We want to sell a pair of myoelectric hands, right and left, to clinics that fit people who have lost both forearms. What they can get now is either too dear or too weak to hold a bottle. Each hand comes with its battery box and two skin electrodes, and the wearer opens and closes it with two forearm muscles. Plan on 500 pairs a year, at no more than 1,500 euros a pair to make, all in.

Our sockets stay as they are. The wrist end fits over a 50 mm cylinder, has a 2 mm wall and can be drilled for screws. The windows take electrodes of 29 x 18 mm, up to 14 mm deep. The clinics already charge a 7.4 V, 750 mAh pack in a hard case of 56 x 30 x 10 mm, so use that; its box goes on the forearm under a sleeve and can be 20 mm thick at most. From the socket's end of the wrist to the fingertips I want no more than 180 mm with the hand open, and no more than 80 mm across the knuckles. The whole pair with boxes and electrodes must stay under 1 kg.

It should open at least 90 mm, go from open to shut in 1.2 s or less, pinch with 45 N and carry 2 kg. The grip has to stay when the current is off. People fall, and fingers get caught: if the hand is forced it should give way before it breaks, and then work again by itself. With a flat battery someone must still be able to get it open. The wearer also has to turn the hand at the wrist to any angle, as often as they like, and it must stay there with the 2 kg. It is worn in a glove that keeps dirt out, but sweat gets everywhere.

---

## What 45 N asks of the drive

Fingers and thumb close against each other. Per radian of the knuckle, the gap at the tips changes by 147 mm when wide open and by up to 188 mm near closing. So 45 N asks at most 45 × 0.188 = 8.5 N·m at the knuckle.

A 17 mm coreless motor gives 12 mN·m at 2.4 A. Limited to 1.7 A it gives 8.5, of which I count 7.5 after drag. The gearing is three planetary stages of 4.5:1, then 49/17 and 76/10: 1,996:1. At an assumed 57% efficiency, 0.0075 × 1,996 × 0.57 = 8.5 N·m. A limit of 1.6 A would leave 8.0 N·m, or 43 N near closing. Free speed is 13,500 / 1,996 = 6.8 rpm, or 41°/s; I count on 36°/s, which covers the 33.5° swing in 0.93 s.

## Fitting it into the palm

| Choice | Alternative | Why it loses |
|---|---|---|
| One motor for all digits | One per digit | Four more 21 g motors a hand add 168 g a pair before gears, which takes most or all of the mass left under 1 kg, and multiply the cost |
| Motor across the palm | Motor along the forearm | The 44 mm housing pushes pinion and knuckle about 22 mm forward: some 182 mm long |
| Roller lock | Stalled motor | 0.75 Ah / 1.7 A is flat in 26 minutes |
| Roller lock | Self-locking worm | Under 50% efficient; at the same ratio it leaves less than 40 N of pinch |
| Cam release | Shear pin | Does not recover by itself |
| Slip ring in the wrist | Loose wires | They limit the turns |

The three planetary stages have only 13 mm of length. I don't count on a bought gearhead that passes 0.47 N·m there, so we make one with module 0.3 teeth in a common ring gear.

## Holding, and giving way

Two 3 mm rollers sit between a flat bar and a 14 mm drum. The wedge angle is acos(5.46 / 5.50) = 7°. The motor's driver pushes them free in either sense; load from the fingers jams them.

The ring gear is the overload release. A spring of about 75 N holds its three lobes in a cam on the lock drum. Without friction it would slip at 75 N × 8.4 mm × tan 30° = 0.36 N·m. Friction on flanks, teeth and spring seat should bring that to 0.55 to 0.75, above the 0.47 of a full grip. At the knuckle, 0.55 × 21.9 = 12 N·m.

At 0.75 N·m the sector's teeth see 0.75 × 21.9 / 0.0266 = 617 N, so sector and pinion are case-hardened.

## Fingers and thumb

Index and middle finger are plates of 4.76 mm, pinned to the sector between them. A bronze coupler, 41.9 mm between eyes, swings the thumb the opposite way. The tips open 101 mm.

Ring and little finger only steady an object. They share a spacer on the 6 mm knuckle shaft, held by a second cam under 314 N of disc springs: 314 × 3.5 mm × tan 30° = 0.63 N·m before friction. A knock that forces either of them open or shut slips this cam, so little of it reaches the main drive.

All digits have a silicone skin for grip, mostly 1.2 mm thick.

## A wrist that turns without end

A disc spring presses the palm on a bronze friction washer with 515 N. Washer and bush flange rub at mean radii of 20 and 8 mm, so the wrist holds 14.4 N·m times the friction coefficient: 2.7 at 0.19. The worst 2 kg hangs on the open thumb's tip, 80 mm off axis: 1.6 N·m, which needs 0.11.

The motor current crosses a capsule slip ring in the hollow spigot, with two 1 A ways to each pole. The controller board lies behind it in the collar, varnished on both sides once its leads are soldered, with the header for the motor wires masked. From the slip ring the wires run through a sleeve to a plug on the far plate, then along a slot in the drive housing.

## Pieces at 500 pairs a year

The price speaks against a mould for every finger core. Flat cores need none, and only the frame plates and the index and thumb skins are handed. The electrode shells, at 2,000 each, earn moulds.

| Pieces | Material | Process and what it asks |
|---|---|---|
| Side and far plates | 5052-H32, 3.04 mm | Laser-cut, bent, reamed; a sheet that bends |
| Finger cores, knuckle block | 6061-T6, 4.76 mm | Laser-cut, reamed or broached; flat |
| Thumb core | 17-4PH stainless steel, 4.76 mm | Laser-cut, reamed, then aged at 550 °C (H1025); its tail eye is highly loaded |
| Collar, wrist ring and base, housing | 6061-T6 | Turned, base and housing also milled; anodised |
| Small gears, pinion shaft, lock drum | 16MnCr5 | Turned, toothed or milled, case-hardened |
| Sector | 16MnCr5, 4.76 mm | Laser-cut, hobbed, case-hardened |
| Gearhead output, knuckle shaft | 42CrMo4 | Turned |
| Coupler, gearhead cap | Phosphor bronze | Laser-cut; turned |
| Digit skins | Silicone | Pressed round the cores, parted on the middle plane |
| Battery box, electrode shells | ABS | Injection moulded, 1.5° draft on the deep outer walls |
| Soft caps | TPE | Moulded, snapped on |

Motor, the frame plates' bushes, disc springs, dowels, slip ring, connectors and pack are bought.

## Battery box and electrodes

A switch 8 mm high over the 10 mm pack would break the 20 mm limit, so it stands beside it. The pack drops in against two spring contacts. Their board is soldered outside the box and varnished on both sides, with the contact springs and the slide switch masked; bare, it would corrode under the pack's 7.4 V as soon as sweat got in. Each electrode has three stainless contacts, a varnished board and a gain dial sealed by an O-ring.

## Assembly and service

The lock and gearhead are stacked in the housing, which goes on the far plate, and that on the wrist base. The side plate lies flat with its shafts standing up; index finger, thumb, sector and middle finger go down over them. The open gears get a calcium sulphonate grease, which stands salt water. It is kept off the wrist's friction washer, where it could take the friction below the 0.11 that the wrist needs. The two halves close on dowels and two M3 screws. Ring and little finger, wrist bearing, board and collar follow. The four collar screws also hold the socket. The gearhead opens by unscrewing its cap, and nothing in the release is set.

## Check against the brief

- **Socket, windows, pack:** sizes met; 50 mm collar, 29 × 18 mm electrodes 11.8 of 14 mm deep, and a fence for the pack. The places of its contact pads are assumed, and must be asked of the clinics.
- **Box thickness:** met, 16.9 of 20 mm over the switch lever.
- **Length and width:** met, 160.5 of 180 mm open and 72 of 80 mm over cap and end screw.
- **Mass:** budget 830 g; the pieces may add up to nearer 940 g. Both include the 2 × 4 cm³ × 5 g/cm³ = 40 g by which steel thumb cores outweigh aluminium ones. 940 g leaves only 60 on an estimate, so 1 kg isn't shown: pieces and leads must be summed from the model, then weighed.
- **Opening:** met, 101 mm for 90.
- **Closing time:** 0.93 s calculated; to be tested.
- **Pinch of 45 N:** not shown yet. 8.5 / 0.188 = 45 N near closing, against 58 N wide open. This has nothing to spare for the glove's resistance, or if the gears fall short of the assumed 57%, so the pinch must be measured. If it is short, motor pinion and gear wheel need a higher ratio, for which the closing time leaves room. The 1.7 A that it takes also eats into the release's margin, as the gearhead passes 0.47 N·m, where 1.6 A would ask 0.44.
- **2 kg:** at the tip of index or middle finger it asks 19.6 N × 0.09 m = 1.8 N·m of the knuckle, well under the release; to be tested with the wrist's friction.
- **Grip without current:** by the roller lock; to be tested.
- **Giving way:** missed when the fingers are forced back from wide open, otherwise to be tested. The release relies on friction to stay above 0.47 N·m, so this comes first; if it slips early, the clutch spring must be stronger. Forced back from wide open, the fingers meet the stop plate and the release can't help: the stop must be sprung. If the thumb alone is forced, the eye in its tail sees up to about 480 N/mm², close to the yield of 7075-T6. The thumb core is therefore of age-hardened 17-4PH stainless steel, which yields at about 1,000. More metal round the eye has no room, as it passes the gear wheel at 0.6 mm.
- **Flat battery:** from shut, thumb and fingertips are prised apart with 12 to 16.4 N·m / 0.188 = 64 to 87 N plus friction. That is a helper's job; to be tested.
- **Wrist:** endless turning met, as the slip ring has no stop; holding to be tested. So is whether the wearer's other hand can turn it, with 2.7 / 0.08 = 34 N at the thumb's tip.
- **Sweat:** missed on some steel pieces. Varnish on all boards, O-rings, anodising, and grease on the open gears are to be tested. The mechanism has no seals, and the glove keeps out dirt, not sweat: ungreased blackened steel, such as the wrist washer, must be plated or become stainless.
- **Price:** not costed; quotes for pieces, moulds and assembly must show the 1,500 euros before release. One motor, flat cores and parts common to both hands serve it.
- **Ring and little finger:** missed. They yield early and add little to the pinch. 2 kg on the ring finger's tip asks 19.6 × 0.078 = 1.5 N·m, and their cam may slip from 0.9. Pushed more than 17° out of line, they stay there until bent back by hand. They need longer cam flanks, and stronger springs with more travel.

design.py (build123d, millimetres) builds the pieces and their assembly, and ends with product, the parts list, where each made piece names the folder of its shop programs. Its other words: bodies: what moves as one, the first standing still; joins: how the copies of a body hold; joints: a tree, each at 0 in the pose drawn; stops: copies that meet at the end of a range; loops: pins that close a linkage; couples: gears, screws, belts and cables; cables: drawn only; order: each copy with the way it comes from, and how far; show: about six seconds of the product at work; stands: false if it is held, hung or bolted down; mounted: what a wall, door or bench holds; beside: lies by the product; part_of: the larger machine; yearly: how many are made in a year; spec: the ratings, loads, sizes and flows of such a product; drives: what moves each axis; tools: tool points with their payload. Part 1 of 4:

FILE: design.py
"""Single-motor myoelectric hands, right and left, each with two electrodes and a battery box."""
import math

from build123d import *


# Hand frame: X to the fingertips from the collar's front, Y to the back of the hand, Z to the thumb side.
# Pieces are drawn for the left hand; the right hand is its mirror image in Z.

# ---- Stock and fits
CORE_T, SIDE_T, FAR_T, FORK_T, SPACER_T = 4.76, 3.04, 3.04, 3.42, 3.42
COUPLER_T, STOP_T, ROOT_T, THRUST_T, KEYED_T, THIN_T, GUARD_T = 3.04, 1.9, 1.52, 2.28, 1.52, 0.91, 0.5
RUN, SNUG, LIGHT_PRESS, PRESS, BORED_PRESS, END_PLAY = 0.03, 0.01, 0.02, 0.03, 0.05, 0.1  # the fits come off the shaft; a bored seat scatters more than a reamed one
SHEET_PLAY, CUT_PLAY, BENT_PLAY, LOOSE = 0.2, 0.3, 0.4, 0.2  # beside a sheet's thickness, a laser cut, a bend, a drilled or moulded face
LEAD_IN, ROOT_FILLET, TUMBLED_R = 0.3, 0.4, 0.6
M3_CLEAR, M25_CLEAR, M16_CLEAR = 3.4, 2.9, 1.8
SUNK_HEAD, COUNTERSINK = {3: 5.5, 2.5: 4.7, 1.6: 3}, {3: 6.3, 2.5: 5.5, 1.6: 3.6}  # ISO 7046: the head's rim, and its cone at the surface
PAN_HEAD, BUTTON_HEAD = {3: (5.6, 2.4), 2.5: (5, 2.1)}, (5.7, 1.65)  # ISO 7045; ISO 7380 for M3
WASHER = (7, 3.2, 0.5)  # ISO 7089 for M3
WASHER_T = WASHER[2]
PITCH = {20: 0.5, 5: 0.8, 3: 0.5, 2.5: 0.45, 1.6: 0.35}  # the M20 is fine
NUT = {5: (8, 4.7), 3: (5.5, 2.4)}  # ISO 4032
E_CLIP = {5: (4, 9, 0.7), 4: (3.2, 7, 0.6)}  # DIN 6799 by shaft: groove, outside, thickness

# ---- Wrist, along X
COLLAR_D, COLLAR_L, SOCKET_WALL = 50, 22, 2  # the 50 mm wrist end of a forearm socket goes over the collar, and the collar screws go through its wall
RING_D, RING_FRONT, RING_BACK, COLLAR_SEAT_D, COLLAR_SEAT_L, COLLAR_REAR_BORE = 46, -2.5, -9.5, 45, 1.5, 46.5
RING_WEB, RING_RECESS_D = -5.5, 32
COLLAR_SCREW_X, COLLAR_SCREWS, COLLAR_SCREW_L, COLLAR_TAP_DEPTH = -6, 4, 6 + SOCKET_WALL, 8
SPIGOT_D, SPIGOT_BORE, SPIGOT_END, SPIGOT_CHAMFER, SPIGOT_MOUTH, SPIGOT_THREAD = 12, 6.6, -13.8, 0.6, 11, -7.5  # M12 x 1
SPIGOT_FLAT, SPIGOT_FLAT_END = 4.75, -6.2
SLIP_RING_D, SLIP_RING_L, SLIP_HUB_D, SLIP_HUB_AF, SLIP_HUB_L = 6.5, 9, 6, 4.4, 3.5
WRIST_BUSH_D, WRIST_FLANGE_D, WRIST_FLANGE_T = 14, 20, 1
FRICTION_D, FRICTION_BORE, FRICTION_T, WRIST_WASHER_D = 45.6, 35, 0.91, 26
WRIST_SPRING, WRIST_SPRING_CONE, LOCK_NUT_AF, LOCK_NUT_H = (25, 12.2, 0.7), 0.45, 17, 4  # DIN 2093 C, pressed by half its cone
DOWEL_D, DOWEL_HOLE, BLOCK_DOWEL_L, STOP_DOWEL_L = 3, 2.98, 6, 5  # ISO 2338 m6, in a hole reamed under
CONTROL_D, CONTROL_T, CONTROL_SLOT, CONTROL_SCREW_R, CONTROL_SCREW_AT, STANDOFF_L = 44, 1.6, (9, 4.8), 18.5, 45, 5
CONTROL_SCREW_L, BOARD_SCREW_HOLE = 12, 2.7
BOARD_COVER_T, BOARD_COVER_L, BOARD_COVER_BEAD = 1, 4.5, 2.5  # shuts the collar's rear; its bead lies this far in
CORE_D = 1  # cores of the flat leads
PAD_PITCH, PAD_HOLE = 1.8, 0.8
CONTROL_PADS = {"open": ((-11.5, 6), 3), "close": ((-11.5, -6), 3), "battery": ((11.5, -6.5), 2)}
WEAVE, WEAVE_W, MOTOR_HEADER_AT = 6, 1.4, (17.5, 0)  # each lead dips through a slot this far from its pads, which takes its pull
HEADER_PITCH, HEADER_BACK, HEADER_MOUTH, HEADER_W, HEADER_H, PLUG_BACK = 2, 1.35, 6.25, 5.9, 4.8, 8.3  # JST PH, side entry, from its pins

BASE_D, BASE_BACK, BASE_FACE, BASE_STEP_D, BASE_CHAMFER = 49.6, 0.2, 1.2, 45.6, 0.2
BASE_STEP = RING_FRONT + FRICTION_T
SHELF_X, FOOT_Z, WALL_Z, WALL_X, WALL_HALF, WALL_GAP, FOOT_FILLET = 4, 14.5, 17, 12.5, 15, 7.5, 2.2
FAR_LUG_X, FAR_LUG_T, FAR_LUG_GAP, LOW_WALL_X = 7.5, 4, 10.5, 8.3
SIDE_SCREWS = [(8.5, 11), (8.5, -11)]
FAR_SCREWS = [(4.4, 17.5), (4.4, -17.5)]
FRAME_SCREW_L = 6
SIDE_DOWELS, FAR_DOWELS = [(6.3, 7), (6.3, -7)], [(4.4, 12.7), (4.4, -12.7)]  # locate both plates on the base
PLATE_DOWEL_D, PLATE_DOWEL_L, PLATE_DOWEL_TIGHT, PLATE_DOWEL_FREE = 2, 5, 1.98, 2.02  # ISO 2338 m6, tight in the base
SIDE_DOWEL_HOLE, SIDE_DOWEL_DEPTH = 2.05, 1.4  # blind
DOWEL_SLOT_L = 2.3  # one dowel places the far plate; the other clocks it in a slot, which takes up the scatter of their distance

# ---- Gearing: module, teeth, shift
SECTOR, PINION, WHEEL, MOTOR_PINION = (0.7, 76, -0.4), (0.7, 10, 0.4), (0.5, 49, -0.2), (0.5, 17, 0.2)
SUN, PLANET, RING_GEAR, PLANETS, STAGES = (0.3, 12, 0.3), (0.3, 15, 0), (0.3, 42, 0.3), 3, 3
STAGE_RATIO = 1 + RING_GEAR[1] / SUN[1]
BACKLASH, FINE_BACKLASH, RING_ADDENDUM = 0.04, 0.02, 0.75  # the ring's teeth are shortened to clear the planets' roots

# ---- Face cams of the two overload releases: lobes, lift, and the diameter at which the flanks have their angle
RING_CAM, FINGER_CAM, CAM_ANGLE = (3, 0.5, 16.8), (2, 0.6, 7), 30


def polar(radius, angle, about=(0, 0)):
    return about[0] + radius * math.cos(math.radians(angle)), about[1] + radius * math.sin(math.radians(angle))


def bearing(start, end):
    return math.degrees(math.atan2(end[1] - start[1], end[0] - start[0]))


def swung(point, angle, pivot=(0, 0)):
    """Where a point of a link lies when the link stands at that angle on its pivot."""
    return polar(math.hypot(*point), bearing((0, 0), point) + angle, pivot)


def meet(a, from_a, b, from_b):
    """The point at these distances from a and b, on the left of the line from a to b."""
    span = math.dist(a, b)
    return polar(from_a, bearing(a, b) + math.degrees(math.acos((span**2 + from_a**2 - from_b**2) / (2 * span * from_a))), a)


def centres(gear, mate):
    return gear[0] * ((gear[1] + mate[1]) / 2 + gear[2] + mate[2])


def tip_d(gear):
    return gear[0] * (gear[1] + 2 + 2 * gear[2])


def cam_height(cam):
    """Its crests stay clear of its mate's roots, so that the flanks bear without play."""
    return cam[1] + END_PLAY


def gap_angle(cam, z):
    """Half the angle of a cam's gap at that height over its root."""
    lobes, _, mean_d = cam
    return 90 / lobes + math.degrees((2 * z - cam_height(cam) - END_PLAY) / math.tan(math.radians(CAM_ANGLE)) / mean_d)


def meshed(gear, angle, at, mate, mate_at):
    """The angle at which the mate's gap takes the gear's tooth."""
    line = bearing(at, mate_at)
    return line + 180 - (0.5 - (line - angle) * gear[1] / 360) * 360 / mate[1]


# ---- Axes in the hand frame
MOTOR_AT, KNUCKLE_AT, THUMB_AT = (13.4, 1.5), (49.5, 26), (45.5, -19)
PINION_AT = meet(KNUCKLE_AT, centres(SECTOR, PINION), MOTOR_AT, centres(WHEEL, MOTOR_PINION))
FINGERS_CLOSED, GRIP_RANGE = -17, 33.5
LINK_AT, TAIL_AT, COUPLER_L = (12, -9), (-8, -8), 41.9  # on finger and thumb

# ---- Levels across the palm, each the ulnar face of its piece
SIDE_Z, JOGGLE, INDEX_Z, FAR_FACE = 20.5, 2, 13.5, -6.5
SPACER_Z = INDEX_Z - SPACER_T
BLOCK_Z = SPACER_Z - CORE_T
SECTOR_Z = BLOCK_Z - CORE_T
MIDDLE_Z = SECTOR_Z - CORE_T
FAR_Z = FAR_FACE - FAR_T
BUSH_FLANGE_D, BUSH_WALL, BUSH_L, SMALL_BUSH_D, SMALL_BUSH_L, SHIM_D, SHIM_T = 12, 1, 4, 4.5, 3, 12, 1
SHOULDER_Z = FAR_Z - SHEET_PLAY
FINGER_SPRING, FINGER_DISCS, DISC_CONE = (12.5, 6.2, 0.7), 4, 0.2  # DIN 2093 A in series: 314 N from 0.4 of their 1.2 of travel
DISC_H = FINGER_SPRING[2] + DISC_CONE
DISC_Z = SHOULDER_Z - THIN_T - FINGER_DISCS * DISC_H
HEX_AF, HEX_L, FINGER_SPACER_D, FINGER_GAP = 8, 2.2, 8, 10.5
SPACER_TOP, SPACER_AF = DISC_Z - HEX_L, 7.2  # the spacer goes through both fingers and is keyed in them
RING_Z = SPACER_TOP - LOOSE - CORE_T
LITTLE_Z = RING_Z - FINGER_GAP - CORE_T
SPACER_CAM_Z, CAM_WASHER_T = LITTLE_Z - END_PLAY, 1.8
WASHER_CAM_Z = SPACER_CAM_Z - cam_height(FINGER_CAM) - END_PLAY
TAB_Z = 2.1

# ---- Frame plates; outlines are circles (x, y, radius) with a belt round them, a negative radius is a hollow
SIDE_OUTLINE = [(5.7, 13.5, 1.5), (5.7, -13.5, 1.5), (26, -21, -6), (34, -13.5, 4), (37, -22, -3), (*THUMB_AT, 5.5), (47.5, -5.5, -6),
                (37.5, 3.5, 6), (49.5, 9.5, -6), (*KNUCKLE_AT, 5.5), (35, 22, -3), (*PINION_AT, 15.5), (18.5, 18, -3)]
JOGGLE_WAY, JOGGLE_START, JOGGLE_R = 125, 6, 3
TAB_W, TAB_START, TAB_ANGLE, TAB_R, TAB_END_R = 17, 7, 45, 4, 6
TAB_WAY, TAB_L = bearing(PINION_AT, THUMB_AT), math.dist(PINION_AT, THUMB_AT)
TAB_ROOT = [[(*swung((TAB_START - 1.2, way * (TAB_W / 2 + 1.5)), TAB_WAY, PINION_AT), -1.5), (*swung((TAB_START - 1, way * (TAB_W / 2 - 1)), TAB_WAY, PINION_AT), 1)][::-way] for way in (-1, 1)]
FAR_OUTLINE = [(BASE_FACE + 1, 20, 1), (BASE_FACE + 1, -20, 1), (9, -17, 4), *TAB_ROOT[0], *TAB_ROOT[1], (*KNUCKLE_AT, 6.2), (22, 29, -8)]
FORK_SCREWS = [(11.5, MOTOR_AT[1] + way * 16) for way in (1, -1)]
FORK_OUTLINE = [(9.5, MOTOR_AT[1] + 18, 1.5), (9.5, MOTOR_AT[1] - 18, 1.5), (17, MOTOR_AT[1] - 15.5, 4), (21, MOTOR_AT[1] - 7, 6),
                (21, MOTOR_AT[1] + 7, 6), (17, MOTOR_AT[1] + 15.5, 4)]
STOP_SCREW_AT, STOP_SCREW_L, STOP_R = (39.3, 24), 8, 7.5
STOP_DOWEL_AT, STOP_TAIL_R, HORN_R, HORN_REACH, HORN_SEAT = (34, 21), 3.6, 3, 11, 1

# ---- Drive, along Z
HOUSING_D, HOUSING_FRONT, HOUSING_TAIL_D, HOUSING_END, HOUSING_AF, HOUSING_GROOVE_W = 22, 15, 20, -28, 18.4, 3.8
HOUSING_GROOVE_Z = FAR_Z - FORK_T / 2
HOUSING_BORE, CAP_THREAD_D, CAP_THREAD_END, CAP_RELIEF = 19.5, 20, 10.7, (19.2, 1.1)
GEARHEAD_RIM_T, GEARHEAD_BOSS_D, GEARHEAD_BOSS_H, SPRING_SEAT_Z, SPANNER_HOLE = 0.8, 6, 1.6, 11.5, (1.6, 0.8, 8.4)  # the holes' diameter, depth and radius
PLANET_Z, PLANET_W, STAGE_PITCH, PLANET_BORE, PLANET_PIN_D, PLANET_PIN_L, CARRIER_D, CARRIER_T = 1.4, 2.6, 4.3, 2.03, 2, 4, 12, 1.52
PLANET_R, CARRIER_Z, GEARHEAD_CEILING = centres(SUN, PLANET), PLANET_W + END_PLAY, PLANET_Z + STAGES * STAGE_PITCH + END_PLAY
RING_GEAR_D, RING_GEAR_TOP, RING_FLANGE_D, RING_FLANGE_T, CROWN_BORE = 15.5, 13.6, 19.2, 1, 15.6
CROWN_Z = PLANET_Z - END_PLAY - cam_height(RING_CAM)
CLUTCH_WIRE, CLUTCH_SPRING_D, CLUTCH_COILS, CLUTCH_FREE, CLUTCH_FITTED = 1.6, 19, 2, 21, SPRING_SEAT_Z - PLANET_Z - RING_FLANGE_T  # 75 N
OUTPUT_D, OUTPUT_FLAT, JOURNAL_D, JOURNAL_END = 4, 1.5, 3, 23.2
MOTOR_D, MOTOR_L, MOTOR_FACE, MOTOR_SHAFT_D, MOTOR_BOSS_D, MOTOR_SCREW_R, MOTOR_SCREW_L = 17, 20, -8.3, 2, 5, 4.5, 3
MOTOR_FLAT = 0.5  # on the motor's and the gearhead's shaft; the lock's parts slide on
MOTOR_TAG_Y, MOTOR_TAG_L, DRIVE_TURN = 2.5, 2.6, 20  # the wires leave toward the fingers
WIRE_SLOT_W, WIRE_SLOT_R, WIRE_SLOT_END = 2.4, 9.05, -3.7  # they lie sunk in the housing, under the fork and the far plate
DRUM_D, DRUM_BORE, DRUM_WEB, DRUM_SEAT_Z, DRUM_TOP = 18, 14, 1.4, -3.5, 0.4
DRUM_RELIEF_D, DRUM_RELIEF_W = 14.8, 1.3  # where the grinding wheel runs out
DRIVER_D, DRIVER_Z, DRIVER_T, DRIVER_RIB = 13.2, -6.6, 2.4, (1.6, 4.2)
FOLLOWER_W, FOLLOWER_HUB_D, ROLLER_D, ROLLER_L, ROLLER_PLAY, LOST_MOTION = 3.6, 4.4, 3, 4, 0.04, 10  # a roller wedges at 7 degrees
FOLLOWER_Z, FOLLOWER_REACH = DRIVER_Z + DRIVER_T, DRUM_BORE / 2 - ROLLER_D - ROLLER_PLAY
DRIVER_SLOT = 2 * swung((FOLLOWER_REACH, FOLLOWER_W / 2), LOST_MOTION)[1]  # where a rib meets the follower, it has pushed the roller to the middle of its flat
END_CAP_D, END_CAP_RIM, END_CAP_END, END_CAP_WALL, WIRE_EXIT_Z = 24, -22.5, -33, 1.7, -30.3
BEAD_H, BEAD_W, END_CAP_BEAD_Z, CAP_BEAD_Z = 0.4, 1.3, -25, 1.8  # each soft cap snaps into a groove
MOTOR_PINION_Z, MOTOR_PINION_W = 16.8, 3.4
WHEEL_Z, WHEEL_W = 17.1, 3
PINION_SHAFT_D, PINION_Z, PINION_W = 5.6, 0, 5.9
WHEEL_HUB_D, WHEEL_HUB_Z, WHEEL_BORE, WHEEL_FILLET, WHEEL_RELIEF = 9, 12, 5, 0.6, (5.4, 0.9)  # the hub is pressed on against a shoulder
WHEEL_KEY_D, WHEEL_FLAT = 4.5, 1.7  # above the hub, where the shaft is little bent, a flat keys the wheel
SLEEVE_D, SLEEVE_BORE, SLEEVE_PATH, WIRE_D, WIRE_BEND = 4, 2.6, [(4.5, 13.5, 1.5), (13.4, 16.5, -3), (21, 17.8, -4.3)], 0.8, 2.5
MOTOR_SOCKET, MOTOR_PLUG_L, MOTOR_WAY_PITCH, MOTOR_SOCKET_AT, MOTOR_SOCKET_WAY = (5, 4.4, 3.2), 2, 1.5, (26.6, 9.5), 100  # on the far plate, under the sector

# ---- Digits, each about its own pivot with X along its first bone
KNUCKLE_D, THUMB_PIN_D, LINK_SPIGOT_D = 6, 5, 5
SHAFT_AF, KEY_WASHER_D, KNUCKLE_PIN_D, KNUCKLE_PIN_L = 4.5, 9, 2, 10  # two flats key the cam that drives ring and little finger
ROOT_R = 5.5
LONG_FINGER = [(0, 0, ROOT_R), (11, -9.5, 6.5), (29, -19, -10), (37, -16, -8), (60, -32, -8), (76, -44.5, 2.3), (67, -22.5, 4), (41.5, 1.5, 4)]
RING_FINGER = [(0, 0, ROOT_R), (33.5, -14, -8), (53.5, -25.5, -8), (71, -32.5, 2.3), (60, -17, 4), (37, 1.5, 4)]
LITTLE_FINGER = [(0, 0, ROOT_R), (32.5, -12, -8), (49, -19.5, -8), (66, -25, 2.3), (54, -11.5, 4), (34, 1.5, 4)]
THUMB = [(0, 0, 6.5), (-10, -1.5, -2), (-7.3, -7.7, 4), (0, -12, -4), (16, -2.5, 8), (47, 0.5, 5), (61, 16, 2.6), (43, 10.5, -6), (9, 10.5, -6)]
SKIN, COVER_EDGE = 1.2, 2.2
COVER_START = {"index": (7, 0), "middle": (28, 10), "ring": (27, 5), "little": (28, 10), "thumb": (12, 0)}  # place and slant of the open end
INDEX_SKIN_START = 21
INDEX_RIDGE = ([(0, 0, 4.5), (36, -12.5, -8), (66, -23, 3.2), (41, 0, 4.5)], 7, 4, 1)  # outline, start, height, slope
THUMB_RIDGE = ([(2, -5, 5), (20, -5, 5), (48.5, -2, 4.5), (62.5, 14.5, 3.2), (42.5, 8.5, -6)], 8, 5, 3.5)
THUMB_STEP = 0.5  # the skin on the gripping side steps up where the pad begins
BLOCK_HUB, BLOCK_CORNER, BLOCK_LOBE = (0, 0, 5.3), (14.5, 2.3, 3), (12.5, -9, 7)
BLOCK_DOWEL_AT = (11, 1.5)
SECTOR_GAPS, SECTOR_RIM_R = (43.5, 54.5), 24  # its ends, counted in teeth
SECTOR_WINDOW = [(-3.5, -9, 2.5), (-9, -14, 2.5), (-4.5, -16.5, 2.5), (2, -12.5, 2.5)]  # saves weight
GUARD_WRAP, GUARD_DROP = 35, 8  # round the knuckle, and down between the fingers
LINK_COLLAR_D, LINK_THREAD_D, LINK_SCREW_L, LINK_TAP_DEPTH = 8, 5, 6, 7
THRUST_D = 13
THRUST_Z = MIDDLE_Z - THRUST_T
LINK_END, LINK_SHOULDER, LINK_TOP = THRUST_Z - NUT[5][1] - 0.8, MIDDLE_Z - 0.9, INDEX_Z + CORE_T + SKIN
COUPLER_BIG_R, COUPLER_SMALL_R, COUPLER_W, TAIL_PIN_D, TAIL_HEAD_D, CLIP_LAND = 6, 4, 4.6, 4, 5, 1.1
HUB_D, HUB_SPIGOT_D = 11.5, 8
HUB_Z, HUB_TOP = TAB_Z + FAR_T + BENT_PLAY, SIDE_Z - JOGGLE - SHEET_PLAY
HEAD_D, HEAD_L, CAP_D, CAP_H, CAP_EDGE = 7, 4.6, 11.5, 6.5, 3
KNUCKLE_HEAD_Z, THUMB_HEAD_Z = SIDE_Z + SIDE_T + SHEET_PLAY, SIDE_Z + SIDE_T - JOGGLE
CLIP_Z, TAIL_CLIP_Z = TAB_Z - BENT_PLAY - E_CLIP[THUMB_PIN_D][2], SPACER_Z - E_CLIP[TAIL_PIN_D][2]
SHAFT_END, END_SCREW_L, END_TAP_DEPTH = WASHER_CAM_Z - CAM_WASHER_T, 6, 6.5  # the end screw seats on the shaft
ROOT_PLATE = [(7, -3, 2), (16, -2, 3), (21.5, 0.3, 3.2), (18, 2, 3), (7, 3, 2)]
NOTCHED_PLATE = [(8.5, -3, 2), (20, -1, 3.6), (21, 1.2, 3.6), (7, 3.3, 1.7), (5, -0.2, -1.5)]  # on the ring finger
RIVETS, RIVET_D, RIVET_HOLE, RIVET_HEAD, RIVET_DIMPLE = [(9, 0.5), (21, 0.5)], 2, 2.2, (3.5, 0.8), (1.4, 0.6)

# ---- Battery box: X from the switch to the latch, Z up from its floor
BOX_L, BOX_W, BOX_H, BOX_R, BOX_WALL, BOX_RIM, DRAFT = 91, 42, 14.5, 6, 1.5, 1, 1.5
TUB_H = BOX_H - BOX_WALL
DOOR_L, DOOR_W, DOOR_X, DOOR_GAP, DOOR_R = 62, 34, 4.5, 0.2, 1
LEDGE_W, LEDGE_H, TONGUE_W, TONGUE_L, TONGUE_T, CATCH_PLAY = 1, 1.2, 10, 1.2, 1.15, 0.15
LEG_T, LATCH_Z, LATCH_PROUD, BARB = 1.4, 4.6, 0.8, 0.8  # the latch is a U spring
LATCH_LEAN = 4  # of its sides under the door, where the mould's halves shut on each other
LATCH_W, SLIT_W, SLIT_IN, NAIL_L, NAIL_W, NAIL_DEPTH, NAIL_X = 14.5, 1.2, 2.4, 26, 2.5, 0.5, 39.5
SWITCH_AT, LAMP_AT, LAMP_D, LAMP_SEAT_D = (-37.5, 0), (-32.5, -13.8), 3, 5.4
SWITCH_L, SWITCH_W, SWITCH_H, LEVER_L, LEVER_W, LEVER_H, SWITCH_TRAVEL, SWITCH_PITCH, SWITCH_PIN_HOLE = 12.7, 6.9, 8, 4, 3, 4, 4, 4.7, 1.6
SWITCH_BOARD_X, SWITCH_BOARD_L, SWITCH_BOARD_W, SWITCH_BOARD_T, SWITCH_BOARD_Z = -35.5, 13, 34, 1.6, 3.3
POSTS, POST_D, PEG_D, POST_RIB = [(-39, 13.8), (-39, -13.8)], 4, 2, (5, 1.2)
SWITCH_PADS = (-31.5, -8.5), 2
NOTCH_W, RELIEF_H, RELIEF_LIP = 3.6, 2.4, 0.6
VENT_W, VENT_H, VENT_PITCH = 3, 1.5, 16  # in the wall at the latch's end
PACK_L, PACK_W, PACK_H, PACK_X, FENCE_T, FENCE_H = 56, 30, 10, 2, 1.2, 3  # the pack drops in, and is charged outside
PACK_PADS, PACK_PAD, PACK_NICK = (12.8, 8.8, 4.8), (0.3, 3.4, 6), (0.8, 14, 1.5)  # minus, plus and the charger's thermistor lie off centre, so that a pack put in wrongly meets nothing
STRIP_T, STRIP_W, STRIP_NOSE_W, STRIP_TAPER, STRIP_R, STRIP_TAIL, STRIP_HOLE = 0.3, 3, 1.6, 3.5, 1.2, (1, 2.6), 1.2
STRIP_ARCH_Z, STRIP_NOSE_Z, STRIP_ARCH, STRIP_NOSE, STRIP_TIP, STRIP_PRESS = 11, 5.5, 145, 70, 1, 0.7  # drawn free, so far into its pad: 1.7 N
GUIDE_W, GUIDE_FLOOR, GUIDE_TOP = 2.2, 3, 7.5  # each nose stands in a slot of the fence

# ---- Electrode: Z from its skin side to its back
ELECTRODE_L, ELECTRODE_W, ELECTRODE_H, ELECTRODE_R, ELECTRODE_EDGE, ELECTRODE_WALL, SEAM_Z = 29, 18, 10, 4, 1.4, 1.3, 6.3
LID_BEVEL, LID_BEVEL_INSIDE = 1.5, 0.6
CONTACT_L, CONTACT_W, CONTACT_H, CONTACT_PITCH, CONTACT_PIN_D, CONTACT_PIN_Y = 11, 5, 1.2, 9.5, 1.2, 3.6
AMP_L, AMP_W, AMP_T, AMP_R, AMP_Z, AMP_PIN_HOLE = 25, 14, 0.8, 2.5, 2.5, 1.4
DIAL_X, DIAL_D, TRIMMER_W, TRIMMER_H, DIAL_SWING = 6, 6, 4.8, 3.5, 120
SEAL_CORD, SEAL_BORE, SEAL_BOSS_D, SEAL_BOSS_H, DIAL_FLANGE = 1, 7.6, 9.4, 1.6, (7.2, 0.55)  # an O-ring lies on the dial's flange, squeezed by a fifth
EXIT_W, AMP_PADS_X, LID_RIB, LID_RIB_PITCH = 4.6, -10, (1.2, 1.6), 13.6  # ribs
STUB_D, STUB_L, STUB_NECK_D, STUB_FLANGE_T = 3.5, 9, 2.4, 0.9
STUB_ROOT = ELECTRODE_WALL + END_PLAY + STUB_FLANGE_T  # its root rises through a slot to the lid's back

# ---- In-line connectors: X toward the mate from the front of the grip
# Each pair: grip (length, width, height), boot (diameter, length, bore), shell (width, height), contacts (count, pitch).
# The battery's nose is too high for an electrode's socket, and an electrode's too wide for the battery's.
ELECTRODE_PAIR = (11.5, 9.5, 7.5), (6.4, 5.5, 4.4), (6.6, 4.4), (3, 2)
BATTERY_PAIR = (9.5, 7.5, 6.8), (5.4, 4.5, 3.2), (5.6, 5.2), (2, 2.5)
SHELL_L, SHELL_WALL, NOSE_L, SHELL_WINDOW, SHELL_LATCH, CONTACT_HOLE = 6.5, 0.6, 4.5, (1.6, 1.2), (4.5, 1, 2.4), 0.9

MIN_Z, MAX_Z = (Align.CENTER, Align.CENTER, Align.MIN), (Align.CENTER, Align.CENTER, Align.MAX)


# ---- Sketch helpers
def belt(circles, grow=0):
    """The outline of a belt laid anticlockwise round circles, grown all round."""
    rings = [((x, y), r + grow) for x, y, r in circles]
    normals = [bearing(a, b) - math.degrees(math.acos((ra - rb) / math.dist(a, b))) for (a, ra), (b, rb) in zip(rings, rings[1:] + rings[:1])]
    with BuildSketch() as outline:
        with BuildLine():
            for k, (centre, r) in enumerate(rings):
                before, after, (ahead, r_ahead) = normals[k - 1], normals[k], rings[(k + 1) % len(rings)]
                wrap = (after - before) % 360 if r > 0 else -((before - after) % 360)
                ThreePointArc(*[polar(r, before + wrap * part, centre) for part in (0, 0.5, 1)])
                Line(polar(r, after, centre), polar(r_ahead, after, ahead))
        make_face()
    return outline.sketch


def toothed(gear, backlash=BACKLASH, addendum=1, dedendum=1.25):
    """The outline of a 20 degree involute gear with a tooth on +X."""
    module, count, shift = gear
    pressure = math.radians(20)
    base, root, tip = module * count / 2 * math.cos(pressure), module * (count / 2 - dedendum + shift), module * (count / 2 + addendum + shift)
    involute = lambda angle: math.tan(angle) - angle
    thickness = module * (math.pi / 2 + 2 * shift * math.tan(pressure)) - backlash
    half = lambda r: math.degrees(thickness / (module * count) + involute(pressure) - involute(math.acos(min(base / r, 1))))
    foot = max(base, root)
    with BuildSketch() as outline:
        with BuildLine():
            for tooth in (k * 360 / count for k in range(count)):
                for way in (-1, 1):
                    ThreePointArc(*[polar(r, tooth + way * half(r)) for r in (foot, (foot + tip) / 2, tip)])
                    if foot > root:
                        Line(polar(root, tooth + way * half(foot)), polar(foot, tooth + way * half(foot)))
                CenterArc((0, 0), tip, tooth - half(tip), 2 * half(tip))
                CenterArc((0, 0), root, tooth + half(foot), 360 / count - 2 * half(foot))
        make_face()
    return outline.sketch


def half_section(*corners):
    """The half section of a round piece from its corners (diameter, z), to revolve about Z."""
    with BuildSketch(Plane.XZ) as section:
        Polygon(*[(d / 2, z) for d, z in corners], align=None)
    return section.sketch


def flatted(d, flat):
    """A D: a circle with a flat toward +X."""
    with BuildSketch() as shape:
        Circle(d / 2)
        with Locations((flat + d / 2, 0)):
            Rectangle(d, d, mode=Mode.SUBTRACT)
    return shape.sketch


def cranked(start, offset, angle, radius, thickness, reach=80):
    """The section of a sheet on z = 0 that two opposite bends from x = start carry up by offset."""
    turn, middle = math.radians(angle), radius + thickness / 2
    run = offset / math.tan(turn) + 2 * middle * math.tan(turn / 2)
    first, second = (start, thickness + radius), (start + run, offset - radius)
    with BuildSketch(Plane.XZ) as section:
        with BuildLine():
            for z, r_first, r_second in ((0, radius + thickness, radius), (thickness, radius, radius + thickness)):
                Line((-reach, z), (start, z))
                CenterArc(first, r_first, -90, angle)
                if math.dist(polar(r_first, angle - 90, first), polar(r_second, angle + 90, second)) > 0.01:
                    Line(polar(r_first, angle - 90, first), polar(r_second, angle + 90, second))
                CenterArc(second, r_second, 90, angle)
                Line((second[0], offset + z), (reach, offset + z))
            Line((-reach, 0), (-reach, thickness))
            Line((reach, offset), (reach, offset + thickness))
        make_face()
    return section.sketch


def pad_row(at, count, pitch=PAD_PITCH):
    return [(at[0], at[1] + (k - (count - 1) / 2) * pitch) for k in range(count)]


def weave_at(at):
    return at[0] + math.copysign(WEAVE, at[0]), at[1]


def two_flats(d, across):
    with BuildSketch() as shape:
        Circle(d / 2)
        Rectangle(2 * d, across, mode=Mode.INTERSECT)
    return shape.sketch


def cam_gaps(cam):
    """The gaps of a face cam from its root up, the first about +X. Their flanks are radial, so that two cams bear on whole faces."""
    lobes, _, mean_d = cam
    with BuildPart() as gap:
        for z in (0, cam_height(cam)):
            half = gap_angle(cam, z)
            with BuildSketch(Plane.XY.offset(z)):
                Polygon(polar(mean_d / 4, -half), polar(1.5 * mean_d, -half), polar(1.5 * mean_d, half), polar(mean_d / 4, half), align=None)
        loft(ruled=True)
    with BuildPart() as gaps, PolarLocations(0, lobes):
        add(gap.part)
    return gaps.part


def groove(d, bottom_d, low, width):
    """Corners of a groove in a shaft, going up."""
    return (d, low), (bottom_d, low), (bottom_d, low + width), (d, low + width)


def bead(d, z):
    """Corners of the bead in a cap's bore, going up; it lies in a groove about z."""
    return [(d - 2 * BEAD_H * inward + END_PLAY * inward, z + share * BEAD_W) for inward, share in ((0, -0.5), (1, -0.2), (1, 0.2), (0, 0.5))]


def roots(builder, z):
    """The edges where the last ribs or posts stand on their floor."""
    return builder.edges(Select.LAST).filter_by(Plane.XY).filter_by_position(Axis.Z, z - 0.01, z + 0.01)


def mirrored(piece):
    with BuildPart() as other:
        mirror(piece, Plane.XY)
    return other.part


# ---- Wrist
def make_collar():
    with BuildPart() as collar:
        revolve(half_section((RING_D, 0), (COLLAR_D, 0), (COLLAR_D, -COLLAR_L), (COLLAR_REAR_BORE, -COLLAR_L),
                             *groove(COLLAR_REAR_BORE, COLLAR_REAR_BORE + 2 * BEAD_H, BOARD_COVER_BEAD - COLLAR_L - BEAD_W / 2, BEAD_W), (COLLAR_REAR_BORE, RING_BACK - COLLAR_SEAT_L),
                             (COLLAR_SEAT_D, RING_BACK - COLLAR_SEAT_L), (COLLAR_SEAT_D, RING_BACK), (RING_D, RING_BACK)), Axis.Z)
        ends = collar.edges().filter_by(GeomType.CIRCLE).group_by(Axis.Z)
        chamfer(ends[0] + ends[-1], LEAD_IN)
        with Locations((0, 0, COLLAR_SCREW_X)), PolarLocations(COLLAR_D / 2, COLLAR_SCREWS):
            Cylinder(M3_CLEAR / 2, 2 * (COLLAR_D - RING_D), rotation=(0, 90, 0), mode=Mode.SUBTRACT)
    return collar.part


def make_wrist_ring():
    with BuildPart() as ring:
        revolve(half_section((WRIST_BUSH_D, RING_FRONT), (RING_D - 2 * RUN, RING_FRONT), (RING_D - 2 * RUN, RING_BACK), (RING_RECESS_D, RING_BACK), (RING_RECESS_D, RING_WEB), (WRIST_BUSH_D, RING_WEB)), Axis.Z)
        chamfer(ring.edges().filter_by(GeomType.CIRCLE).group_by(SortBy.RADIUS)[-1], LEAD_IN)
        with Locations((0, 0, COLLAR_SCREW_X)), PolarLocations(RING_D / 2, COLLAR_SCREWS):
            Cylinder(3 / 2, 2 * COLLAR_TAP_DEPTH, rotation=(0, 90, 0), mode=Mode.SUBTRACT)
            Cylinder((3 - PITCH[3]) / 2, 2 * (COLLAR_TAP_DEPTH + 2 * PITCH[3]), rotation=(0, 90, 0), mode=Mode.SUBTRACT)
        with PolarLocations(CONTROL_SCREW_R, 2, CONTROL_SCREW_AT):
            Hole(2.5 / 2)
    return ring.part


def make_wrist_base():
    with BuildPart() as base:
        with BuildSketch():
            Polygon((SPIGOT_END, SPIGOT_BORE / 2), (SPIGOT_END, SPIGOT_D / 2 - SPIGOT_CHAMFER), (SPIGOT_END + SPIGOT_CHAMFER, SPIGOT_D / 2), (BASE_STEP, SPIGOT_D / 2), (BASE_STEP, BASE_STEP_D / 2),
                    (BASE_BACK, BASE_STEP_D / 2), (BASE_BACK, BASE_D / 2 - BASE_CHAMFER), (BASE_BACK + BASE_CHAMFER, BASE_D / 2), (BASE_FACE, BASE_D / 2), (BASE_FACE, SPIGOT_MOUTH / 2),
                    (BASE_FACE - (SPIGOT_MOUTH - SPIGOT_BORE) / 2, SPIGOT_BORE / 2), align=None)
        revolve(axis=Axis.X)
        face = Plane.YZ.offset(BASE_FACE)
        with BuildSketch(face) as shelf:  # the side plate's shelf, with a foot at each end
            with Locations((0, FOOT_Z)):
                Rectangle(2 * WALL_HALF, BASE_D, align=(Align.CENTER, Align.MIN))
                RectangleRounded(2 * WALL_GAP, 2 * (WALL_Z - FOOT_Z), FOOT_FILLET, mode=Mode.SUBTRACT)
            Circle(BASE_D / 2, mode=Mode.INTERSECT)
        extrude(amount=SHELF_X - BASE_FACE)
        with BuildSketch(face):  # lugs of the side plate
            with Locations((0, (WALL_Z + SIDE_Z) / 2)), GridLocations(WALL_HALF + WALL_GAP, 0, 2, 1):
                Rectangle(WALL_HALF - WALL_GAP, SIDE_Z - WALL_Z)
            Circle(BASE_D / 2, mode=Mode.INTERSECT)
        extrude(amount=WALL_X - BASE_FACE)
        with BuildSketch(face), Locations((0, (WALL_Z + SIDE_Z) / 2)):  # low wall between them, for the dowels
            Rectangle(2 * WALL_GAP, SIDE_Z - WALL_Z)
        extrude(amount=LOW_WALL_X - BASE_FACE)
        with BuildSketch(face):  # lugs of the far plate
            with Locations((0, FAR_Z - FAR_LUG_T / 2)):
                Rectangle(BASE_D, FAR_LUG_T)
                Rectangle(2 * FAR_LUG_GAP, FAR_LUG_T, mode=Mode.SUBTRACT)
            Circle(BASE_D / 2, mode=Mode.INTERSECT)
        extrude(amount=FAR_LUG_X - BASE_FACE)
        with Locations((0, 0, SIDE_Z + SIDE_T)):  # flat, flush with the side plate
            Box(BASE_D, BASE_D, SIDE_T, align=MIN_Z, mode=Mode.SUBTRACT)
        with Locations(*[(x, y, SIDE_Z) for x, y in SIDE_SCREWS]):
            Hole(3 / 2, SIDE_Z - WALL_Z)
        with Locations(*[(x, y, FAR_Z) for x, y in FAR_SCREWS]):
            Hole(2.5 / 2, FAR_LUG_T)
        for dowels, z, depth in ((SIDE_DOWELS, SIDE_Z, SIDE_Z - WALL_Z), (FAR_DOWELS, FAR_Z, FAR_LUG_T)):
            with Locations(*[(x, y, z) for x, y in dowels]):
                Hole(PLATE_DOWEL_TIGHT / 2, depth)
        with Locations((SPIGOT_FLAT_END, 0, SPIGOT_FLAT)):  # keys the wrist washer
            Box(COLLAR_L, SPIGOT_D, SPIGOT_D, align=(Align.MAX, Align.CENTER, Align.MIN), mode=Mode.SUBTRACT)
    return base.part


def make_friction_washer():
    return flat_ring(FRICTION_D, FRICTION_BORE, FRICTION_T)


def make_wrist_washer():  # turns with the spigot, so that no rubbing reaches the spring or the nut
    with BuildPart() as washer:
        with BuildSketch():
            Circle(WRIST_WASHER_D / 2)
            add(flatted(SPIGOT_D + CUT_PLAY, SPIGOT_FLAT + CUT_PLAY / 2), rotation=180, mode=Mode.SUBTRACT)
        extrude(amount=KEYED_T)
    return washer.part


def make_slip_ring_stator():
    with BuildPart() as stator:
        Cylinder(SLIP_RING_D / 2, SLIP_RING_L, align=MIN_Z)
        with Locations((0, 0, SLIP_RING_L - 1)):
            Cylinder(SLIP_HUB_AF / 2 + RUN, SLIP_RING_L, align=MAX_Z, mode=Mode.SUBTRACT)
    return stator.part


def make_slip_ring_rotor():
    with BuildPart() as rotor:
        with BuildSketch(Plane.XY.offset(-END_PLAY)):
            Circle(SLIP_HUB_D / 2)
            Rectangle(SLIP_HUB_D, SLIP_HUB_AF, mode=Mode.INTERSECT)
        extrude(amount=END_PLAY - SLIP_HUB_L)
        with Locations((0, 0, -END_PLAY)):
            Cylinder(SLIP_HUB_AF / 2, SLIP_RING_L - 1, align=MIN_Z)
    return rotor.part


def make_wrist_bush():
    with BuildPart() as bush:
        bore, outside, back, front = SPIGOT_D + RUN + BORED_PRESS, WRIST_BUSH_D + BORED_PRESS, RING_WEB - WRIST_FLANGE_T, RING_FRONT - END_PLAY
        revolve(half_section((bore, back), (WRIST_FLANGE_D, back), (WRIST_FLANGE_D, RING_WEB), (outside, RING_WEB), (outside, front - LEAD_IN), (outside - 2 * LEAD_IN, front), (bore, front)), Axis.Z)
    return bush.part


def lead_slots(play):
    with BuildSketch() as slots:
        for at, cores in CONTROL_PADS.values():
            with Locations(weave_at(at)):
                SlotOverall(cores * CORE_D + 2 * play, CORE_D + play, rotation=90)
    return slots.sketch


def control_cutouts():
    """The middle slot holds the slip ring's hub and passes its plug; the small ones take the leads."""
    with BuildSketch() as cutouts:
        RectangleRounded(*CONTROL_SLOT, 1)
        add(lead_slots(WEAVE_W - CORE_D))
    return cutouts.sketch


def make_controller_board():
    with BuildPart() as board:
        with BuildSketch():
            Circle(CONTROL_D / 2)
            add(control_cutouts(), mode=Mode.SUBTRACT)
            with PolarLocations(CONTROL_SCREW_R, 2, -CONTROL_SCREW_AT):
                Circle(BOARD_SCREW_HOLE / 2, mode=Mode.SUBTRACT)
            with Locations(*[pad for row in CONTROL_PADS.values() for pad in pad_row(*row)], *pad_row(MOTOR_HEADER_AT, 2, HEADER_PITCH)):
                Circle(PAD_HOLE / 2, mode=Mode.SUBTRACT)
        extrude(amount=CONTROL_T)
    return board.part


def board_cover_body():
    """The outside of the cover, from the collar's rear face inward."""
    with BuildPart() as body:
        seat, crest = COLLAR_REAR_BORE, COLLAR_REAR_BORE + 2 * BEAD_H - END_PLAY
        flank = [(d, share * BEAD_W - BOARD_COVER_BEAD) for d, share in ((seat, 0.5), (crest, 0.2), (crest, -0.2), (seat, -0.5))]
        revolve(half_section((0, 0), (seat - END_PLAY, 0), *flank, (seat - LEAD_IN, -BOARD_COVER_L), (0, -BOARD_COVER_L)), Axis.Z)
    return body.part


def make_board_cover():  # keeps sweat and resin off the board; it is threaded on the leads before they are soldered
    with BuildPart() as cover:
        add(board_cover_body())
        with BuildSketch(Plane.XY.offset(-BOARD_COVER_L)):
            Circle(COLLAR_REAR_BORE / 2 - BOARD_COVER_T)
        extrude(amount=BOARD_COVER_L - BOARD_COVER_T, taper=DRAFT, mode=Mode.SUBTRACT)
        fillet(roots(cover, -BOARD_COVER_T), ROOT_FILLET)
        extrude(lead_slots(END_PLAY), BOARD_COVER_T, both=True, mode=Mode.SUBTRACT)
    return cover.part


# ---- Palm frame
SHARED_SEATS = [(PINION_AT, SMALL_BUSH_D), (KNUCKLE_AT, KNUCKLE_D + 2 * BUSH_WALL), (THUMB_AT, THUMB_PIN_D)]
SIDE_SEATS = [(MOTOR_AT, SMALL_BUSH_D), *SHARED_SEATS]
FAR_SEATS = [(MOTOR_AT, HOUSING_TAIL_D), (STOP_DOWEL_AT, DOWEL_HOLE), *SHARED_SEATS, (FAR_DOWELS[0], PLATE_DOWEL_FREE)]
JOGGLE_ANGLE = math.degrees(math.acos(1 - JOGGLE / (2 * JOGGLE_R + SIDE_T)))


def joggle_section():
    return Pos(*THUMB_AT, -JOGGLE) * Rot(0, 0, JOGGLE_WAY) * cranked(JOGGLE_START, JOGGLE, JOGGLE_ANGLE, JOGGLE_R, SIDE_T)


def make_side_plate_left():
    with BuildPart() as plate:
        extrude(joggle_section(), 80, both=True)
        extrude(belt(SIDE_OUTLINE), 2 * SIDE_T, both=True, mode=Mode.INTERSECT)
        rim = plate.faces().filter_by(lambda face: abs(face.normal_at().Z) < 0.01)
        fillet(rim.edges().filter_by(Axis.Z, reverse=True), TUMBLED_R)
        with Locations((0, 0, SIDE_T)):
            with Locations(*SIDE_SCREWS):
                CounterSinkHole(M3_CLEAR / 2, COUNTERSINK[3] / 2, counter_sink_angle=90)
            for at, d in SIDE_SEATS:
                with Locations(at):
                    Hole(d / 2)
        with Locations(*SIDE_DOWELS):  # blind, from inside
            Cylinder(SIDE_DOWEL_HOLE / 2, SIDE_DOWEL_DEPTH + LOOSE, align=MIN_Z, mode=Mode.SUBTRACT)
    return plate.part


def make_side_plate_right():
    return mirrored(make_side_plate_left())


def tab_outline(length):
    corner = lambda along, way: (*swung((along, way * (TAB_W / 2 - 2)), TAB_WAY, PINION_AT), 2)
    return belt([corner(0, 1), corner(0, -1), corner(length - 3.5, -1), (*polar(length, TAB_WAY, PINION_AT), TAB_END_R), corner(length - 3.5, 1)])


def make_far_plate_left():
    with BuildPart() as plate:
        extrude(belt(FAR_OUTLINE), FAR_T)
        with BuildPart() as tab:  # cranked over to carry the thumb pin's far end
            extrude(Pos(*PINION_AT) * Rot(0, 0, TAB_WAY) * cranked(TAB_START, TAB_Z - FAR_Z, TAB_ANGLE, TAB_R, FAR_T), TAB_W / 2, both=True)
            extrude(tab_outline(TAB_L), TAB_Z - FAR_Z + FAR_T, mode=Mode.INTERSECT)
        with Locations((0, 0, FAR_T)):
            with Locations(*FAR_SCREWS, *FORK_SCREWS):
                CounterSinkHole(M25_CLEAR / 2, COUNTERSINK[2.5] / 2, counter_sink_angle=90)
            for at, d in (*FAR_SEATS, (STOP_SCREW_AT, M3_CLEAR)):
                with Locations(at):
                    Hole(d / 2)
        with BuildSketch(), Locations(FAR_DOWELS[1]):  # in line with the other dowel
            SlotOverall(DOWEL_SLOT_L, PLATE_DOWEL_FREE, rotation=90)
        extrude(amount=FAR_T, mode=Mode.SUBTRACT)
    return plate.part


def make_far_plate_right():
    return mirrored(make_far_plate_left())


def make_fork_plate():
    with BuildPart() as fork:
        with BuildSketch():
            add(belt(FORK_OUTLINE))
            with BuildSketch(mode=Mode.SUBTRACT), Locations(Pos(*MOTOR_AT) * Rot(0, 0, DRIVE_TURN)):  # slot over the housing's flats
                Circle(HOUSING_TAIL_D / 2 + CUT_PLAY)
                Rectangle(HOUSING_D, HOUSING_D, align=(Align.MAX, Align.CENTER))
                Rectangle(2 * HOUSING_D, HOUSING_AF + CUT_PLAY, mode=Mode.INTERSECT)
            with Locations(*FORK_SCREWS):
                Circle(2.5 / 2, mode=Mode.SUBTRACT)
        extrude(amount=FORK_T / 2, both=True)
    return fork.part


STOP_HOLES = [(KNUCKLE_AT, KNUCKLE_D + 2 * BUSH_WALL), (STOP_DOWEL_AT, DOWEL_D + END_PLAY), (STOP_SCREW_AT, M3_CLEAR)]


def make_stop_plate():  # the far bush and a dowel take the blow; the horn's seat fits the thrust washer
    washer = swung(LINK_AT, FINGERS_CLOSED + GRIP_RANGE, KNUCKLE_AT)
    with BuildSketch() as outline:
        add(belt([(*STOP_DOWEL_AT, STOP_TAIL_R), (*KNUCKLE_AT, STOP_R)]))
        add(belt([(*KNUCKLE_AT, KNUCKLE_D), (*meet(KNUCKLE_AT, HORN_REACH, washer, HORN_R + THRUST_D / 2 - HORN_SEAT), HORN_R)]))
        with Locations(washer):
            Circle(THRUST_D / 2, mode=Mode.SUBTRACT)
    return flat_piece(outline.sketch, STOP_HOLES, STOP_T)

# ---- Drive
def make_drive_housing():
    with BuildPart() as housing:
        motor_bore, tail = MOTOR_D + END_PLAY, HOUSING_TAIL_D - RUN
        revolve(half_section((CAP_THREAD_D, HOUSING_FRONT), (HOUSING_D, HOUSING_FRONT), (HOUSING_D, FAR_FACE), (tail, FAR_FACE),
                             *groove(tail, tail - 2 * BEAD_H, END_CAP_BEAD_Z - BEAD_W / 2, BEAD_W)[::-1], (tail, HOUSING_END), (motor_bore, HOUSING_END),
                             (motor_bore, DRUM_SEAT_Z), (DRUM_D, DRUM_SEAT_Z), (DRUM_D, DRUM_TOP), (HOUSING_BORE, DRUM_TOP), (HOUSING_BORE, CAP_THREAD_END), (CAP_THREAD_D, CAP_THREAD_END)), Axis.Z)
        ends = housing.edges().filter_by(GeomType.CIRCLE).group_by(Axis.Z)
        chamfer([end.sort_by(SortBy.RADIUS)[-1] for end in (ends[0], ends[-1])], LEAD_IN)
        with Locations((0, 0, HOUSING_GROOVE_Z)), GridLocations(0, HOUSING_AF + HOUSING_D, 1, 2):  # flats for the fork
            Box(HOUSING_D, HOUSING_D, HOUSING_GROOVE_W, mode=Mode.SUBTRACT)
        with BuildSketch(Plane.YZ.offset(WIRE_SLOT_R)), Locations((0, HOUSING_END)):
            SlotOverall(2 * (WIRE_SLOT_END - HOUSING_END), WIRE_SLOT_W, rotation=90)
        extrude(amount=HOUSING_D, mode=Mode.SUBTRACT)
    return housing.part


def end_cap_body():
    with BuildPart() as body:
        with BuildSketch(Plane.XY.offset(END_CAP_RIM)):
            Circle(END_CAP_D / 2)
        extrude(amount=END_CAP_END - END_CAP_RIM, taper=1)
        fillet(body.edges().sort_by(Axis.Z)[0], 1.5)
    return body.part


def make_end_cap():
    with BuildPart() as cap:
        add(end_cap_body())
        seat, floor = HOUSING_TAIL_D, END_CAP_END + END_CAP_WALL
        revolve(half_section((0, floor), (seat - 1.1, floor), (seat - 0.8, HOUSING_END), (seat, HOUSING_END), *bead(seat, END_CAP_BEAD_Z), (seat + LEAD_IN, END_CAP_RIM), (0, END_CAP_RIM)),
                Axis.Z, mode=Mode.SUBTRACT)
        fillet(roots(cap, floor), ROOT_FILLET)
        with BuildSketch(Plane.XY.offset(END_CAP_RIM)):  # a flute over the motor wires, which holds them in their slot
            Rectangle(seat / 2 + LOOSE, WIRE_SLOT_W + LOOSE, align=(Align.MIN, Align.CENTER))
        extrude(amount=floor + ROOT_FILLET - END_CAP_RIM, taper=1, mode=Mode.SUBTRACT)
    return cap.part


def make_motor_case():
    with BuildPart() as case:
        bore, boss, wall = MOTOR_SHAFT_D + 2 * RUN, MOTOR_BOSS_D - END_PLAY, 1
        revolve(half_section((bore, 1.2), (boss, 1.2), (boss, 0), (MOTOR_D, 0), (MOTOR_D, -MOTOR_L), (0, -MOTOR_L), (0, wall - MOTOR_L), (bore, wall - MOTOR_L), (bore, 2.5 - MOTOR_L),
                             (MOTOR_D - 2 * wall, 2.5 - MOTOR_L), (MOTOR_D - 2 * wall, -3), (bore, -3)), Axis.Z)
        with PolarLocations(MOTOR_SCREW_R, 2, 90):
            Hole(1.6 / 2, 2.4)
        with Locations((-MOTOR_TAG_Y, 0, -MOTOR_L)), GridLocations(0, 2 * MOTOR_TAG_Y, 1, 2):  # solder tags
            Box(0.3, 1.5, MOTOR_TAG_L, align=MAX_Z)
    return case.part


def make_motor_rotor():
    with BuildPart() as rotor:
        nose, tail, shaft = FOLLOWER_Z - LOOSE - MOTOR_FACE, 1.2 - MOTOR_L, MOTOR_SHAFT_D
        revolve(half_section((0, nose), (shaft - 0.4, nose), (shaft, nose - 0.2), (shaft, -3.1), (14, -3.1), (14, 2.6 - MOTOR_L), (shaft, 2.6 - MOTOR_L), (shaft, tail), (0, tail)), Axis.Z)
        with Locations((MOTOR_FLAT + shaft / 2, 0, DRIVER_Z - MOTOR_FACE)):  # the driver stands on the flat's shoulder
            Box(shaft, shaft, MOTOR_L, align=MIN_Z, mode=Mode.SUBTRACT)
    return rotor.part


def lock_drum_blank():
    with BuildPart() as blank:
        seat, floor, crest = DRUM_D + BORED_PRESS, MOTOR_FACE + DRUM_WEB, CROWN_Z + cam_height(RING_CAM)
        revolve(half_section((MOTOR_BOSS_D, MOTOR_FACE), (MOTOR_D - 2 * LEAD_IN, MOTOR_FACE), (MOTOR_D, MOTOR_FACE + LEAD_IN), (MOTOR_D, DRUM_SEAT_Z), (seat - LEAD_IN, DRUM_SEAT_Z),
                             (seat, DRUM_SEAT_Z + LEAD_IN), (seat, crest), (CROWN_BORE, crest), (CROWN_BORE, DRUM_TOP), (DRUM_BORE + 2 * LEAD_IN, DRUM_TOP), (DRUM_BORE, DRUM_TOP - LEAD_IN),
                             *groove(DRUM_BORE, DRUM_RELIEF_D, floor, DRUM_RELIEF_W)[:0:-1], (MOTOR_BOSS_D, floor)), Axis.Z)
    return blank.part


def make_lock_drum():  # its crown is the cam that holds the ring gear
    with BuildPart() as drum:
        add(lock_drum_blank())
        with Locations((0, 0, CROWN_Z)):
            add(cam_gaps(RING_CAM), mode=Mode.SUBTRACT)
        with Locations((0, 0, MOTOR_FACE + DRUM_WEB)), PolarLocations(MOTOR_SCREW_R, 2, 90):
            Cone(M16_CLEAR / 2, COUNTERSINK[1.6] / 2, (COUNTERSINK[1.6] - M16_CLEAR) / 2, align=MAX_Z, mode=Mode.SUBTRACT)
            Hole(M16_CLEAR / 2)
    return drum.part


def make_lock_driver():  # in either sense its ribs push both rollers free, and then drive the follower
    with BuildPart() as driver:
        with BuildSketch():
            Circle(DRIVER_D / 2)
            add(flatted(MOTOR_SHAFT_D + 2 * RUN, MOTOR_FLAT + RUN), mode=Mode.SUBTRACT)
        extrude(amount=DRIVER_T)
        with BuildSketch(Plane.XY.offset(DRIVER_T)):
            with GridLocations(0, DRIVER_SLOT + DRIVER_RIB[0], 1, 2):
                Rectangle(DRIVER_D, DRIVER_RIB[0])
            Circle(DRIVER_D / 2, mode=Mode.INTERSECT)
        extrude(amount=DRIVER_RIB[1], taper=0.6)
    return driver.part


def follower_outline(reach=FOLLOWER_REACH):
    with BuildSketch() as outline:
        Rectangle(2 * reach, FOLLOWER_W)
        Circle(FOLLOWER_HUB_D / 2)
    return outline.sketch


def make_lock_follower():  # when the fingers push back, its end flats wedge the rollers in the drum; it floats on its shaft, so that both bear
    with BuildPart() as follower:
        with BuildSketch():
            add(follower_outline())
            add(flatted(MOTOR_SHAFT_D + 2 * RUN, MOTOR_FLAT + RUN), mode=Mode.SUBTRACT)
        extrude(amount=FORK_T)
    return follower.part


def make_gearhead_plate():  # shuts the lock, and bears the input shaft and the first planets
    return flat_ring(CROWN_BORE - LOOSE, MOTOR_SHAFT_D, THIN_T)


def ring_teeth():
    return toothed(RING_GEAR, -FINE_BACKLASH, addendum=1.25, dedendum=RING_ADDENDUM)


def ring_gear_blank():
    with BuildPart() as blank:
        bore, crest, seat = RING_GEAR[0] * (RING_GEAR[1] + 2 * RING_GEAR[2] - 2 * RING_ADDENDUM), PLANET_Z - cam_height(RING_CAM), PLANET_Z + RING_FLANGE_T
        revolve(half_section((bore, PLANET_Z), (CROWN_BORE, PLANET_Z), (CROWN_BORE, crest), (RING_FLANGE_D, crest), (RING_FLANGE_D, seat), (RING_GEAR_D, seat),
                             (RING_GEAR_D, RING_GEAR_TOP - LEAD_IN), (RING_GEAR_D - 2 * LEAD_IN, RING_GEAR_TOP), (bore, RING_GEAR_TOP)), Axis.Z)
    return blank.part


def make_ring_gear():  # common to the three stages; under overload its lobes ride over the drum's
    with BuildPart() as ring:
        add(ring_gear_blank())
        extrude(ring_teeth(), RING_GEAR_TOP, mode=Mode.SUBTRACT)
        with Locations(Pos(0, 0, PLANET_Z) * Rot(0, 180, 0)):
            add(cam_gaps(RING_CAM), mode=Mode.SUBTRACT)
    return ring.part


def make_clutch_spring():
    return flat_ring(CLUTCH_SPRING_D, CLUTCH_SPRING_D - 2 * CLUTCH_WIRE, CLUTCH_FITTED)


def make_planet():
    with BuildPart() as planet:
        extrude(toothed(PLANET, FINE_BACKLASH), PLANET_W)
        Hole(PLANET_BORE / 2)
    return planet.part


def make_sun():  # its teeth are also the spline that is pressed into its carrier
    with BuildPart() as sun:
        extrude(toothed(SUN, FINE_BACKLASH), STAGE_PITCH - END_PLAY)
    return sun.part


def sun_spline():
    tight = PRESS / 2 / SUN[0]
    return toothed(SUN, FINE_BACKLASH + PRESS, addendum=1 - tight, dedendum=1.25 + tight)


def make_carrier():  # floats on its planets, so that they share the load
    with BuildPart() as carrier:
        with BuildSketch():
            Circle(CARRIER_D / 2)
            add(sun_spline(), mode=Mode.SUBTRACT)
        extrude(amount=CARRIER_T)
        with PolarLocations(PLANET_R, PLANETS):
            Hole(PLATE_DOWEL_TIGHT / 2)
    return carrier.part


def gearhead_input_blank():
    with BuildPart() as blank:
        shaft, tip, top = MOTOR_SHAFT_D - RUN, FOLLOWER_Z + LOOSE, PLANET_Z + PLANET_W
        revolve(half_section((0, tip), (shaft - 2 * LEAD_IN, tip), (shaft, tip + LEAD_IN), (shaft, PLANET_Z), (tip_d(SUN), PLANET_Z), (tip_d(SUN), top), (0, top)), Axis.Z)
    return blank.part


def make_gearhead_input():
    with BuildPart() as sun:
        add(gearhead_input_blank())
        extrude(toothed(SUN, FINE_BACKLASH), MOTOR_L, both=True, mode=Mode.INTERSECT)
        with Locations((MOTOR_FLAT + MOTOR_SHAFT_D / 2, 0, FOLLOWER_Z + FORK_T + CUT_PLAY)):
            Box(MOTOR_SHAFT_D, MOTOR_SHAFT_D, MOTOR_L, align=MAX_Z, mode=Mode.SUBTRACT)
    return sun.part


OUTPUT_Z = PLANET_Z + (STAGES - 1) * STAGE_PITCH + CARRIER_Z


def gearhead_output_blank():
    with BuildPart() as blank:
        front, shoulder, shaft, journal = GEARHEAD_CEILING - END_PLAY, SIDE_Z - CUT_PLAY, OUTPUT_D - RUN, JOURNAL_D - RUN
        revolve(half_section((0, OUTPUT_Z), (CARRIER_D, OUTPUT_Z), (CARRIER_D, front), (shaft, front), (shaft, shoulder), (journal, shoulder), (journal, JOURNAL_END - LEAD_IN),
                             (journal - 2 * LEAD_IN, JOURNAL_END), (0, JOURNAL_END)), Axis.Z)
    return blank.part
